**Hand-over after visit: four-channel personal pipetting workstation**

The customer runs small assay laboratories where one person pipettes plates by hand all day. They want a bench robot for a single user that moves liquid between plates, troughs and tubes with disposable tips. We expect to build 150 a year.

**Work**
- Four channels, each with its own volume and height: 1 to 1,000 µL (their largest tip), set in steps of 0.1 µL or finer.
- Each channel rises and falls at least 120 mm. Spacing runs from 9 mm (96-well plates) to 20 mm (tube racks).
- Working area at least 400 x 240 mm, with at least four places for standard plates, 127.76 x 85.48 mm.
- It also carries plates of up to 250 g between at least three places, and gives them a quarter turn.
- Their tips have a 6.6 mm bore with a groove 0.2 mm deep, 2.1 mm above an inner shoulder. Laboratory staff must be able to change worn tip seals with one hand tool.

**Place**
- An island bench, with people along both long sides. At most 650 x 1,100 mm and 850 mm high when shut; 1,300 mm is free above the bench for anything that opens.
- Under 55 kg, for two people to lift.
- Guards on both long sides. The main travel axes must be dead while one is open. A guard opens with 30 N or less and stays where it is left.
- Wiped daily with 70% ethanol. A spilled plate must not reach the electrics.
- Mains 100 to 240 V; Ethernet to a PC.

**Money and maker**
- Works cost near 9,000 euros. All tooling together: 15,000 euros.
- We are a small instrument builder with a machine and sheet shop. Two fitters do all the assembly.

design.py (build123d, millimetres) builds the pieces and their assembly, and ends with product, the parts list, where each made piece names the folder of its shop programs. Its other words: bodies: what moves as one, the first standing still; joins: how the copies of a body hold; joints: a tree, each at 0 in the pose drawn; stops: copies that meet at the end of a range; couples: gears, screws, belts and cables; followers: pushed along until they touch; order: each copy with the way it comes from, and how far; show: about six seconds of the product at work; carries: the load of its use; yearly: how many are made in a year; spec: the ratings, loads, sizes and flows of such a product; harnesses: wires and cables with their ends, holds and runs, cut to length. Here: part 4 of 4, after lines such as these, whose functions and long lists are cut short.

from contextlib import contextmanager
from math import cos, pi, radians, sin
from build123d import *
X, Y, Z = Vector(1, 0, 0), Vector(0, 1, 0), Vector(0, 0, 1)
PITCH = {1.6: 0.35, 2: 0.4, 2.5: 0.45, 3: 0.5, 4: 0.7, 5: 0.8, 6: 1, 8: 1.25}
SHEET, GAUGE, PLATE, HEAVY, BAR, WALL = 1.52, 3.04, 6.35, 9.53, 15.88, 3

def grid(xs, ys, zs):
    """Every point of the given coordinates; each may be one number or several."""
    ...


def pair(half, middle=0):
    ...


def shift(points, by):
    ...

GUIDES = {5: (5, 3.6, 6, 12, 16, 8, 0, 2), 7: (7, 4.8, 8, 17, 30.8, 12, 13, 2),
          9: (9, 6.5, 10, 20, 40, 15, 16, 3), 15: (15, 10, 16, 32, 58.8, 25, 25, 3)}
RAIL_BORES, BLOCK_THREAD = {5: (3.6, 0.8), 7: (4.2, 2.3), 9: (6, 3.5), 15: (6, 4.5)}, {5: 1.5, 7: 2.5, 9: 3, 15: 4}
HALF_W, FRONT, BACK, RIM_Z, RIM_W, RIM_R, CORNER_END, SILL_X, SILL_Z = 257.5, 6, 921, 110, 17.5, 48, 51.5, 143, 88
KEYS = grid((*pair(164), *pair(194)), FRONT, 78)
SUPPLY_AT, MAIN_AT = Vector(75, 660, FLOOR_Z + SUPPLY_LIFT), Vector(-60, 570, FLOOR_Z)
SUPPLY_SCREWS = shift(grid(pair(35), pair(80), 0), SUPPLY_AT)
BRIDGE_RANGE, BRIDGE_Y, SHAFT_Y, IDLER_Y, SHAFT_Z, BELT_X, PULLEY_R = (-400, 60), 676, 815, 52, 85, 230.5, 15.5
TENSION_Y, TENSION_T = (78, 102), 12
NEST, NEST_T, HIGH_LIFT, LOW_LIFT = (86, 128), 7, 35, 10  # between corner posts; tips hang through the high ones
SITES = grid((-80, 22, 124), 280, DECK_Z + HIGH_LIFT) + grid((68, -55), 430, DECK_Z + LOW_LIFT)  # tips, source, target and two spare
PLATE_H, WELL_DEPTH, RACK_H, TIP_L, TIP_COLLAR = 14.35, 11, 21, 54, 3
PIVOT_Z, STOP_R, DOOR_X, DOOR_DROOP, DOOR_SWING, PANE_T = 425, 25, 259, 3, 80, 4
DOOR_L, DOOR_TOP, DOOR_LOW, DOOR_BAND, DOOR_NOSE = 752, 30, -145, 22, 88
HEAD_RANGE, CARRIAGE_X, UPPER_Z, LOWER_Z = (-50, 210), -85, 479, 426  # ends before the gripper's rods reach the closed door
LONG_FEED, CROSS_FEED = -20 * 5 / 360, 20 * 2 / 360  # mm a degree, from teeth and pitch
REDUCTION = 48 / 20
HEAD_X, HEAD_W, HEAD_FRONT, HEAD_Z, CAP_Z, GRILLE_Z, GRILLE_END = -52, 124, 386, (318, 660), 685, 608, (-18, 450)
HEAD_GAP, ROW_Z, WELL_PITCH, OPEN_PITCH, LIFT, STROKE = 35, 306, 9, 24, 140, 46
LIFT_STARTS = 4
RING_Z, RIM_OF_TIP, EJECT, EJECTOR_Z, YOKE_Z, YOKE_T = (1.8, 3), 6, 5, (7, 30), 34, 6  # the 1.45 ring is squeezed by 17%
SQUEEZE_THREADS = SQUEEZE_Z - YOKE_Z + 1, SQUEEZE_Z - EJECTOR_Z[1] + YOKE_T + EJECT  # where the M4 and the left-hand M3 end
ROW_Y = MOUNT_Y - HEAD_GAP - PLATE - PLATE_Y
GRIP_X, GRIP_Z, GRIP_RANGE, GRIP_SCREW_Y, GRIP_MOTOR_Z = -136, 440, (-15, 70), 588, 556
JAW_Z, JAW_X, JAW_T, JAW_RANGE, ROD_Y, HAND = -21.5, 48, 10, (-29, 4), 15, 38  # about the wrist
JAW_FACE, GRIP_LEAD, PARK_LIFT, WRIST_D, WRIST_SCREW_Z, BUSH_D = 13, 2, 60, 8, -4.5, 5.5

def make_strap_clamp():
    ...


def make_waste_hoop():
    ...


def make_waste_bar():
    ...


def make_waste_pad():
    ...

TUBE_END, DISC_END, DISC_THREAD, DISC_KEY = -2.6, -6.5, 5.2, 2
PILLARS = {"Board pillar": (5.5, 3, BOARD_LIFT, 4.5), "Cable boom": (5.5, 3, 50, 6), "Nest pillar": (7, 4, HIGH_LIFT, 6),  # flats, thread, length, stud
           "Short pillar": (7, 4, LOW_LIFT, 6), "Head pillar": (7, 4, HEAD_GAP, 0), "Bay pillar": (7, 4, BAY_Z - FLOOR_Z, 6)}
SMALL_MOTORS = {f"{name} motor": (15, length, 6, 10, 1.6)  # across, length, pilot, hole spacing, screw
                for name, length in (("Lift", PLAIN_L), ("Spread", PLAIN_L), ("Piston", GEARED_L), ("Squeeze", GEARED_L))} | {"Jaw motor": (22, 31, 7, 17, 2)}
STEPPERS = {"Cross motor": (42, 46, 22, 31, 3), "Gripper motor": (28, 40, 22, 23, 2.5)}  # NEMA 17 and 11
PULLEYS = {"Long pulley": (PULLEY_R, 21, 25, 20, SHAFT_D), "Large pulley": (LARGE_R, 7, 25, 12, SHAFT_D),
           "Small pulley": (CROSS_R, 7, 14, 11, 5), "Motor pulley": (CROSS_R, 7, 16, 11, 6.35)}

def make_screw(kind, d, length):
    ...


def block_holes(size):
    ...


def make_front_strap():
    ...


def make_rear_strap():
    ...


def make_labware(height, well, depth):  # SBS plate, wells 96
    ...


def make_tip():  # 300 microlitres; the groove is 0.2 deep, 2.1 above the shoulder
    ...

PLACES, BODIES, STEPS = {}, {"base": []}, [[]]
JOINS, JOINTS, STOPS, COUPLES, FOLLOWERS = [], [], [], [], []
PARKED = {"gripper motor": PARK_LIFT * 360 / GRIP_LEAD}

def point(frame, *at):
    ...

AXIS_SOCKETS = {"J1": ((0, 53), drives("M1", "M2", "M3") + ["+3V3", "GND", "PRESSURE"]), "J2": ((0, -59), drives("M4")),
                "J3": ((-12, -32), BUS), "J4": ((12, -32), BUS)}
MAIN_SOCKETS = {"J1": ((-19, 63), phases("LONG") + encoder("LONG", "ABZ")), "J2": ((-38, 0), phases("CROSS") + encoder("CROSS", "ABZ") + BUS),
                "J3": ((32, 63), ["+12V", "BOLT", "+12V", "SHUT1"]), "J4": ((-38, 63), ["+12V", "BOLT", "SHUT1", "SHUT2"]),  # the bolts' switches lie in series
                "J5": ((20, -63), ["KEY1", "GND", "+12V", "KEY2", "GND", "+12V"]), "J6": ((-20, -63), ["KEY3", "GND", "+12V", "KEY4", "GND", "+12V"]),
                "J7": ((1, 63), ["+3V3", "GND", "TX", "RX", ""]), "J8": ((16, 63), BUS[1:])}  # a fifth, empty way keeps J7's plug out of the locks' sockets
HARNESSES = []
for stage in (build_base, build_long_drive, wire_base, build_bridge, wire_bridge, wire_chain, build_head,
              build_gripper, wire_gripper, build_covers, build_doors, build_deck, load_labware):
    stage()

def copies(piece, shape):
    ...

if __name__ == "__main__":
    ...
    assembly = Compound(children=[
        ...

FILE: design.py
        *copies("Waste hoop", make_waste_hoop()),  # Waste hoop
        *copies("Waste bar", make_waste_bar()),  # Waste bar
        *copies("Waste pad", make_waste_pad()),  # Waste pad
        *copies("Front strap", make_front_strap()),  # Front strap
        *copies("Rear strap", make_rear_strap()),  # Rear strap
        *copies("Strap clamp", make_strap_clamp()),  # Strap clamp
        *copies("Microplate", make_labware(PLATE_H, 6.8, WELL_DEPTH)),  # Microplate
        *copies("Tip rack", make_labware(RACK_H, 6.8, RACK_H)),  # Tip rack
        *copies("Tip", make_tip()),  # Tip
        *copies("Button screw M3x5", make_screw("Button", 3, 5)),  # Button screw M3x5
        *copies("Button screw M3x6", make_screw("Button", 3, 6)),  # Button screw M3x6
        *copies("Button screw M3x8", make_screw("Button", 3, 8)),  # Button screw M3x8
        *copies("Button screw M3x14", make_screw("Button", 3, 14)),  # Button screw M3x14
        *copies("Button screw M4x8", make_screw("Button", 4, 8)),  # Button screw M4x8
        *copies("Button screw M4x10", make_screw("Button", 4, 10)),  # Button screw M4x10
        *copies("Button screw M4x12", make_screw("Button", 4, 12)),  # Button screw M4x12
        *copies("Button screw M4x16", make_screw("Button", 4, 16)),  # Button screw M4x16
        *copies("Button screw M5x8", make_screw("Button", 5, 8)),  # Button screw M5x8
        *copies("Button screw M5x16", make_screw("Button", 5, 16)),  # Button screw M5x16
        *copies("Button screw M6x10", make_screw("Button", 6, 10)),  # Button screw M6x10
        *copies("Button screw M6x12", make_screw("Button", 6, 12)),  # Button screw M6x12
        *copies("Button screw M6x20", make_screw("Button", 6, 20)),  # Button screw M6x20
        *copies("Cap screw M1.6x5", make_screw("Cap", 1.6, 5)),  # Cap screw M1.6x5
        *copies("Cap screw M2x6", make_screw("Cap", 2, 6)),  # Cap screw M2x6
        *copies("Cap screw M2x8", make_screw("Cap", 2, 8)),  # Cap screw M2x8
        *copies("Cap screw M2x25", make_screw("Cap", 2, 25)),  # Cap screw M2x25
        *copies("Cap screw M2.5x6", make_screw("Cap", 2.5, 6)),  # Cap screw M2.5x6
        *copies("Cap screw M3x6", make_screw("Cap", 3, 6)),  # Cap screw M3x6
        *copies("Cap screw M3x8", make_screw("Cap", 3, 8)),  # Cap screw M3x8
        *copies("Cap screw M3x10", make_screw("Cap", 3, 10)),  # Cap screw M3x10
        *copies("Cap screw M3x12", make_screw("Cap", 3, 12)),  # Cap screw M3x12
        *copies("Cap screw M3x16", make_screw("Cap", 3, 16)),  # Cap screw M3x16
        *copies("Cap screw M4x16", make_screw("Cap", 4, 16)),  # Cap screw M4x16
        *copies("Cap screw M4x25", make_screw("Cap", 4, 25)),  # Cap screw M4x25
        *copies("Cap screw M5x12", make_screw("Cap", 5, 12)),  # Cap screw M5x12
        *copies("Cap screw M5x20", make_screw("Cap", 5, 20)),  # Cap screw M5x20
        *copies("Micro screw M2x6", make_screw("Micro", 2, 6)),  # Micro screw M2x6
        *copies("Set screw M3x4", make_screw("Set", 3, 4)),  # Set screw M3x4
        *copies("Set screw M3x10", make_screw("Set", 3, 10)),  # Set screw M3x10
        *copies("Set screw M4x25", make_screw("Set", 4, 25)),  # Set screw M4x25
        *copies("Sunk screw M3x6", make_screw("Sunk", 3, 6)),  # Sunk screw M3x6
        *copies("Sunk screw M3x8", make_screw("Sunk", 3, 8)),  # Sunk screw M3x8
        *copies("Sunk screw M3x10", make_screw("Sunk", 3, 10)),  # Sunk screw M3x10
        *copies("Sunk screw M3x14", make_screw("Sunk", 3, 14)),  # Sunk screw M3x14
        *copies("Sunk screw M4x12", make_screw("Sunk", 4, 12)),  # Sunk screw M4x12
        *copies("Tapping screw 2.9x9.5", make_screw("Tapping", 2.9, 9.5)),  # Tapping screw 2.9x9.5
    ])

ALU, BENT, STAINLESS = "aluminium 6061-T6", "aluminium 5052-H32", "stainless steel 303"
WHITE, BLACK, BLUE, BRIGHT, ANODISED = "#f1ede6 plastic", "black paint", "#24568a paint", "aluminium", "black anodised"
MADE = {
    (ALU, BRIGHT): "Floor plate, Deck, Tension plate, Pedestal, Channel plate, Tie rod, Spread bracket, Column, Lift plate, Channel frame, Cylinder, Shaft spacer, "
                   "Finger, Nut plate, Bearing plate, Yoke",
    (ALU, ANODISED): "Leg, Cross beam, Carriage link, Mast, Gripper arm, Hand",
    (ALU, "#f1ede6 paint"): "Right post, Left post, Mount plate",
    (ALU, "#77767c paint"): "Door frame",
    (ALU, BLUE): "Top bar",
    ("aluminium 6063-T6", ANODISED): "Side beam",
    ("aluminium 6063-T6", "#f1ede6 paint"): "Waste bar, Wrist ring",
    (BENT, BLACK): "Face plate, End wall",
    (BENT, BRIGHT): "Motor bracket, Motor shelf, Motor plate, Cap stay, Cable guard",
    ("steel DC01", BLACK): "Connector panel",
    ("stainless steel 304", "stainless steel"): "Lower deck, Drive cover, Pipette tube, Squeeze sleeve, Strap clamp",
    (STAINLESS, "stainless steel"): "Idler stud, Cross shaft, Piston, Stop disc, Tube plug",
    ("phosphor bronze", "bronze"): "Squeeze yoke, Screw nut",
    ("acetal (POM)", "black plastic"): "Gland, Ejector",
    ("cast polyurethane", WHITE): "Front rim",
    ("ABS", WHITE): "Rim side, Rear rim, Horn, Bezel, Hood, Hood back, Head shell, Front cover, Lower tower, Upper tower, Waste hoop",
    ("ABS", "#3b3635 plastic"): "Fascia",
    ("PA12", WHITE): "Head cap, Tower cap, Cover brow",
    ("PA12", "#3b3635 plastic"): "Grille, Long clamp, Cross clamp, Cable shelf",
    ("PA12", BLUE): "Cover trim",
    ("resin", "#35d060 plastic"): "Light bars",
    ("PETG", "#1d3850 tinted translucent plastic"): "Door pane",
    ("PETG", "black plastic"): "Window",
    ("rubber EPDM", "black rubber"): "Finger pad, Waste pad",
    ("foam", "black rubber"): "Deck seal",
    ("FR4", "green plastic"): "Axis board, Main board",
}

SMALL = "stepper motor 15 mm 12 V 2 W 6 mN m, 24 steps, with encoder, "
BOUGHT = [  # pieces, what is ordered, finish, grams of each
    ("Foot", "levelling foot M8, 32 mm", "black rubber", 25),
    ("Power supply", "enclosed power supply 100-240 V to 42 V 600 W with terminal cover", BRIGHT, 1500),
    ("Power entry, Power rocker", "power entry module C14 250 V 10 A with rocker switch and two fuses", "black plastic", 70, 2),
    ("Auxiliary socket", "D-sub 9 panel socket", "steel", 8),
    ("Network socket", "RJ45 panel socket with Ethernet to serial converter 3.3 V", "steel", 12),
    ("Key body, Key cap", "snap-in panel push button switch 28 x 16 with blue LED 12 V", "#1c2038 plastic", 5, 1),
    ("Hinge body, Hinge shaft", "torque hinge 11 N m with square shaft", "steel", 70, 35),
    ("Lock body, Lock bolt", "solenoid bolt lock 12 V 4 W, power to lock, with return spring and bolt switch", "blackened steel", 70, 15),
    ("Long motor, Long rotor", "stepper motor NEMA 23 42 V 1.5 A 0.6 N m with encoder and index", "blackened steel", 490, 6),
    ("Cross motor, Cross rotor", "stepper motor NEMA 17 42 V 1.5 A 0.4 N m with encoder and index", "blackened steel", 290, 6),
    ("Gripper motor, Gripper screw", "stepper motor NEMA 11 12 V 4 W 60 mN m with encoder, 4 mN m detent and lead screw Tr5x2 x 110", "steel", 110, 20),
    ("Wrist motor, Wrist rotor", "hollow-shaft stepper motor 36 mm 12 V 3 W, 400 steps, with encoder and detent", "blackened steel", 68, 9),
    ("Lift motor, Lift screw", SMALL + "0.6 mN m detent and lead screw 3 x 155, four starts, lead 2", "steel", 14, 9),
    ("Spread motor, Spread screw", SMALL + "lead screw M3 x 72", "steel", 14, 5),
    ("Piston motor, Piston screw", SMALL + "zero-backlash 10 to 1 gearhead and lead screw M3 x 63", "steel", 20, 4),
    ("Squeeze motor, Squeeze screw", SMALL + "10 to 1 gearhead and twin lead screw, M4 right and M3 left hand", "steel", 20, 3),
    ("Jaw motor, Jaw screw", "stepper motor 22 mm 12 V 3 W 22 mN m, with encoder and lead screw M3 at both ends, right and left hand", "steel", 46, 7),
    ("Lift nut", "flanged lead screw nut 3 mm, four starts, lead 2", "bronze", 2),
    ("Piston nut", "spring-loaded anti-backlash lead screw nut M3", "bronze", 3),
    ("Finger bush", "PTFE-lined plain bearing bush 4 x 5.5 x 10", "bronze", 0.8),
    ("Gripper nut", "flanged lead screw nut Tr5x2", "bronze", 4),
    ("Left-hand nut", "flanged lead screw nut M3 left hand", "bronze", 2),
    ("Long rail, Long block", "linear guide MGN15H", "steel", 540, 90),
    ("Upper rail, Upper block", "linear guide MGN9H x 400", "steel", 150, 26),
    ("Lower rail, Lower block", "linear guide MGN9H x 300", "steel", 114, 26),
    ("Gripper rail, Gripper block", "linear guide MGN9H x 125", "steel", 48, 26),
    ("Lift rail, Lift block", "linear guide MGN7H", "steel", 38, 15),
    ("Spread rail, Spread block", "linear guide MGN5C with two blocks", "steel", 9, 4),
    ("Long buffer", "polyurethane buffer ring 30 x 10, 60 Shore A, with steel bush for M6", "black rubber", 10),
    ("Head buffer", "polyurethane buffer ring 14 x 6, 90 Shore A, with steel bush for M3", "black rubber", 1.5),
    ("Bearing outer ring, Bearing inner ring", "flanged ball bearing F6802 15 x 24 x 5", "steel", 5, 3),
    ("Long pulley", "timing pulley T5, 20 teeth, bore 15", "black paint", 45),
    ("Large pulley", "timing pulley GT2, 48 teeth, bore 15", BRIGHT, 28),
    ("Small pulley", "timing pulley GT2, 20 teeth, bore 5", BRIGHT, 6),
    ("Motor pulley", "timing pulley GT2, 20 teeth, bore 6.35", BRIGHT, 6),
    ("Long idler", "flanged idler pulley T5, 20 teeth, on ball bearings", "black paint", 45),
    ("Cross idler", "idler pulley GT2, 20 teeth, on ball bearings", BRIGHT, 5),
    ("Long belt", "timing belt T5 x 20, endless, 1625 long", "#38383b rubber", 80),
    ("Reducer belt", "timing belt GT2 x 6, endless, 224 long", "black rubber", 3),
    ("Cross belt", "timing belt GT2 x 6, endless, 772 long", "black rubber", 7),
    ("Shoulder screw", "shoulder screw 5 x 10, M4", "steel", 4),
    ("Board pillar", "hexagon spacer M3 x 5, male-female", "brass", 1),
    ("Cable boom", "hexagon spacer M3 x 50, male-female", "brass", 10),
    ("Nest pillar", "hexagon spacer M4 x 35, male-female", "stainless steel", 9),
    ("Short pillar", "hexagon spacer M4 x 10, male-female", "stainless steel", 3),
    ("Supply spacer", "round spacer 10 x 4.3 x 5", BRIGHT, 1),
    ("Jack post", "D-sub jack post, 4-40 UNC female, M3 male", "steel", 1),
    ("Head pillar", "hexagon spacer M4 x 35, female-female", "steel", 10),
    ("Bay pillar", "hexagon spacer M4 x 40, male-female", "steel", 13),
    ("Jaw rod", "hardened ground shaft 4 x 130", "steel", 12),
    ("Rod collar", "push-on shaft retainer 4 mm", "steel", 0.3),
    ("Large washer", "large washer ISO 7093 M6", "steel", 3),
    ("Wide washer", "large washer ISO 7093 M3", "steel", 0.3),
    ("Door stop", "hardened dowel pin ISO 8734 8 x 24", "steel", 9),
    ("Toothed washer", "toothed lock washer DIN 6798 M4", "steel", 0.2),
    ("Cable chain", "energy chain 16 x 32, R 32, with end brackets", "black plastic", 60),
    ("Tie mount", "self-adhesive cable tie mount 10 x 10", "black plastic", 0.3),
    ("Cable anchor", "screw-on cable tie mount M3", "black plastic", 0.7),
    ("Grommet", "rubber grommet for a hole of 14", "black rubber", 1),
    ("Front strap", "polyester webbing strap 25 mm", "black fabric", 20),
    ("Rear strap", "polyester webbing strap 25 mm with sewn loop", "black fabric", 25),
    ("Pressure sensor", "pressure sensor M3, 50 kPa, 3.3 V", "stainless steel", 2),
    ("Coupling O-ring", "O-ring 3.6 x 1.45, conductive FKM", "black rubber", 0.05),
    ("Microplate", "96-well microplate", "clear", 60),
    ("Tip rack", "rack for 96 tips", "#e2c53a plastic", 50),
    ("Tip", "conductive pipette tip 300 microlitres", "black plastic", 0.4),
]
pieces = {name: {"folder": name.lower().replace(" ", "_"), "material": material, "finish": finish}
          for (material, finish), names in MADE.items() for name in names.split(", ")}
pieces |= {name: {"bought": ordered, "finish": finish, "grams": grams}
           for names, ordered, finish, *masses in BOUGHT for name, grams in zip(names.split(", "), masses)}
STANDARDS = {"Cap": "ISO4762", "Button": "ISO7380", "Sunk": "ISO10642", "Set": "ISO4026", "Tapping": "TAPPING", "Micro": "miniature pan head screw JCIS 10-70"}
pieces |= {name: {"bought": f"{STANDARDS[name.split()[0]]} {name.split()[2]}"} for name in PLACES if " screw " in name}
STOCK = {"Earth stud": "ISO7380 M4x20", "Panel stud": "STUD M4x15", "Earth nut": "ISO4032 M4", "Earth lock nut": "ISO10511 M4", "Motor nut": "ISO10511 M4",
         "Socket nut": "ISO4032 M3", "Foot nut": "ISO4035 M8", "Clinch nut": "CLINCH M4", "Wrist pin": "ISO2338 3x8", "Insert": "INSERT M3x4",
         "Piston O-ring": "ORING 5.5x1", "Cylinder pin": "ISO2338 2.5x10", "Plain washer": "ISO7089 M4"}
pieces |= {name: {"bought": ordered} for name, ordered in STOCK.items()}
for name in ("Microplate", "Tip rack"):
    pieces[name] |= {"prop": True, "material": "PP medical"}
pieces["Micro screw M2x6"] |= {"finish": "steel", "grams": 0.2}
pieces["Tip"]["material"] = "PP medical"
pieces["Coupling O-ring"]["material"] = "rubber FKM"
pieces["Front strap"]["material"] = pieces["Rear strap"]["material"] = "fabric"


def threads(names, d, points, run, male=False, pitch=None):
    for name in names.split(", "):
        pieces[name].setdefault("threads", []).extend({"male": male, "d": d, "pitch": pitch or PITCH[d], "from": q, "to": q + run} for q in points)


for name, d, start, end in (("Foot", 8, -6, 12), ("Shoulder screw", 4, 0, -7), ("Pressure sensor", 3, 0, -4), ("Idler stud", 8, -2, -TENSION_T),
                            ("Pipette tube", 3, RING_Z[0] - 1.3, TUBE_END), ("Lift screw", 3, 1, 155), ("Spread screw", 3, 1, 72), ("Piston screw", 3, 1, 63),
                            ("Squeeze screw", 4, 1.1, SQUEEZE_THREADS[0]), ("Squeeze screw", 3, *SQUEEZE_THREADS), ("Jaw screw", 3, 1, 51),
                            ("Jaw screw", 3, -32, -77), ("Micro screw M2x6", 2, 0, -6), ("Jack post", 3, 0, -6)):
    threads(name, d, [Z * start], Z * (end - start), male=True)
for name, (_, d, length, stud) in PILLARS.items():
    threads(name, d, [Vector()], Z * (-stud or 10), male=stud > 0)
    threads(name, d, [Z * length], Z * -min(10, length - 1))
for names, size in (("Long block", 15), ("Upper block, Lower block, Gripper block", 9), ("Lift block", 7), ("Spread block", 5)):
    threads(names, GUIDES[size][-1], block_holes(size), Z * -BLOCK_THREAD[size])

for name, (*_, spacing, d) in STEPPERS.items():
    threads(name, d, grid(pair(spacing / 2), pair(spacing / 2), 0), Z * -1.5 * d)
for name, (_, _, hub, hub_length, bore) in PULLEYS.items():
    threads(name, 3, grid(bore / 2, 0, 4 - hub_length), X * (hub - bore) / 2)
for name, (*_, spacing, d) in SMALL_MOTORS.items():
    threads(name, d, grid(pair(spacing / 2), 0, 0), Z * -2 * d)
threads("Gripper screw", 5, [Z * 2], Z * 108, True, GRIP_LEAD)
threads("Gripper nut", 5, [Z * 2], Z * -10, pitch=GRIP_LEAD)
threads("Wrist motor", 3, grid(pair(13.5), 0, 0), Z * -5)
threads("Power supply", 4, shift(SUPPLY_SCREWS, -SUPPLY_AT), Z * 7)
threads("Hinge shaft", 6, [Z * (DOOR_X - HALF_W + BAR + HEAVY - 0.3)], Z * -11.7)
threads("Left-hand nut, Lift nut", 3, [Z * 1.9], Z * -7.9)
threads("Piston nut", 3, [Z * 7], Z * (-7 - YOKE_T))
threads("Jack post", 2.85, [Z * 5], Z * -4, pitch=0.635)
threads("Stop disc", 3, [Z * RING_Z[0]], Z * -DISC_THREAD)
threads("Tension plate", 8, grid(-TENSION_T / 2, IDLER_Y, SHAFT_Z), X * TENSION_T)


def channels(part, travel):
    """The turn of four like motors for a travel."""
    lead = PITCH[3] * (LIFT_STARTS if part == "lift" else 1)
    return {f"{part} motor {n}": travel * 360 / lead for n in range(1, 5)}


def over(place):
    """The turn of both belt motors that brings the channels over a place of the deck."""
    return {"cross motor": (place.X - HEAD_X) / CROSS_FEED, "long motor": (place.Y - ROW_Y) * REDUCTION / LONG_FEED}


def down(site, height):
    """The turn of the lift motors that brings the tips' ends so high above a nest's floor."""
    return channels("lift", site.Z + NEST_T + height + TIP_L - ROW_Z)


TIPS, SOURCE, TARGET = shift(SITES[:3], Vector(-2, 5.5) * WELL_PITCH)
IN_WELL, IN_RACK, ABOVE = PLATE_H - WELL_DEPTH + 2, RACK_H + TIP_COLLAR - TIP_L, down(TIPS, RACK_H + 15)
SHOW = [(PARKED, 0.3), (over(TIPS), 0.7), (down(TIPS, IN_RACK), 0.6), (ABOVE, 0.4), (over(SOURCE), 0.5), (down(SOURCE, IN_WELL), 0.4), (channels("piston", 12), 0.4),
        (ABOVE, 0.3), (over(TARGET), 0.6), (down(TARGET, IN_WELL), 0.4), (channels("piston", 0), 0.4), (channels("lift", 0), 0.5), (over(Vector(90, 130)), 1),
        (channels("squeeze", EJECT), 0.3)]
DOORS = [{"joint": f"door {k}", "grip": f"Door frame-{k}", "at": point(place, 0, 15 - DOOR_L, DOOR_LOW + 12), "hold": f"Hinge body-{k}",
          "by": [[f"Hinge body-{k}", f"Hinge shaft-{k}"], "friction of the bought torque hinge"]} for k, place in enumerate(PLACES["Door frame"], 1)]
ACTS = [
    {"act": "switch on", "joint": "power", "from": 0, "to": 20, "grip": "Power rocker-1", "at": point(PLACES["Power rocker"][0], -4, 7, 5.7),
     "hold": "Power entry-1", "by": ["spring of the bought switch"], "curve": [[0, 1], [9, 5], [12, 0], [20, 0]]},
    *[{"act": "door open", "from": 0, "to": DOOR_SWING, "curve": [[0, 25], [40, 25], [DOOR_SWING, 19]], **door} for door in DOORS],
    *[{"act": act, "joint": piece.lower(), "from": 6, "to": 0, "grip": f"{piece}-1", "at": point(PLACES[piece][0], 41, 0, 10), "hold": f"Pedestal-{n}",
       "by": [[f"{piece}-1", f"Pedestal-{n}"]], "curve": [[6, -0.6], [0.5, -0.6], [0, 1]]}
      for n, (act, piece) in enumerate((("tip rack in nest", "Tip rack"), ("plate in nest", "Microplate")), 1)],
    *[{"act": "door close", "from": DOOR_SWING, "to": 0, "curve": [[DOOR_SWING, 10], [40, 5], [2, 4], [0, 10]], **door} for door in DOORS],
    {"act": "key press", "joint": "key 1", "from": 0, "to": 1, "grip": "Key cap-1", "at": KEYS[0] - Y * 4.5, "hold": "Key body-1",
     "by": ["dome of the bought switch"], "curve": [[0, 0.5], [0.5, 3], [0.8, 1.5], [1, 3]]},
]
WORK = [  # drive, slide, its ends, N there, N mm of the running motor
    ("long motor", "bridge", BRIDGE_RANGE, 30, 420), ("cross motor", "head", HEAD_RANGE, 15, 280), ("lift motor 1", "lift 1", (0, LIFT), 3, 4.2),
    ("piston motor 1", "piston 1", (0, STROKE), 4, 4.2), ("squeeze motor 1", "sleeve 1", (0, 1), 45, 30),
    ("gripper motor", "gripper", GRIP_RANGE, 15, 42), ("jaw motor", "jaw 1", JAW_RANGE, 16, 15)]

product = {
    "name": "Four-channel pipetting workstation", "yearly": 150, "pieces": pieces, "bodies": BODIES, "joins": JOINS, "joints": JOINTS,
    "stops": STOPS, "couples": COUPLES, "followers": FOLLOWERS, "order": STEPS[0], "harnesses": HARNESSES,
    "show": [{"light": True, "seconds": 0.2}] + [{"move": move, "seconds": seconds} for move, seconds in SHOW],
    "carries": [{"on": ["Deck-1"], "newtons": 50}],
    "spec": {
        "size": [550, 950, 740], "grams": 47000, "volts": 230, "watts": 600, "range_c": [15, 35],
        "mates": [["Pedestal-2", "SBS nest"], ["Microplate-1", "SBS plate"], ["Microplate-1", "wells 96"], ["Stop disc-1", "pitch 9"]],
        "wetted": ["Tip-1", "Microplate-1"], "meets": ["water", "ethanol"],
        "work": [{"drive": drive, "by": "motor", "out": out, "travel": ends[1] - ends[0], "newtons": force, "rated": torque} for drive, out, ends, force, torque in WORK],
        "acts": [act | {"source": "worked"} for act in ACTS],
    },
}
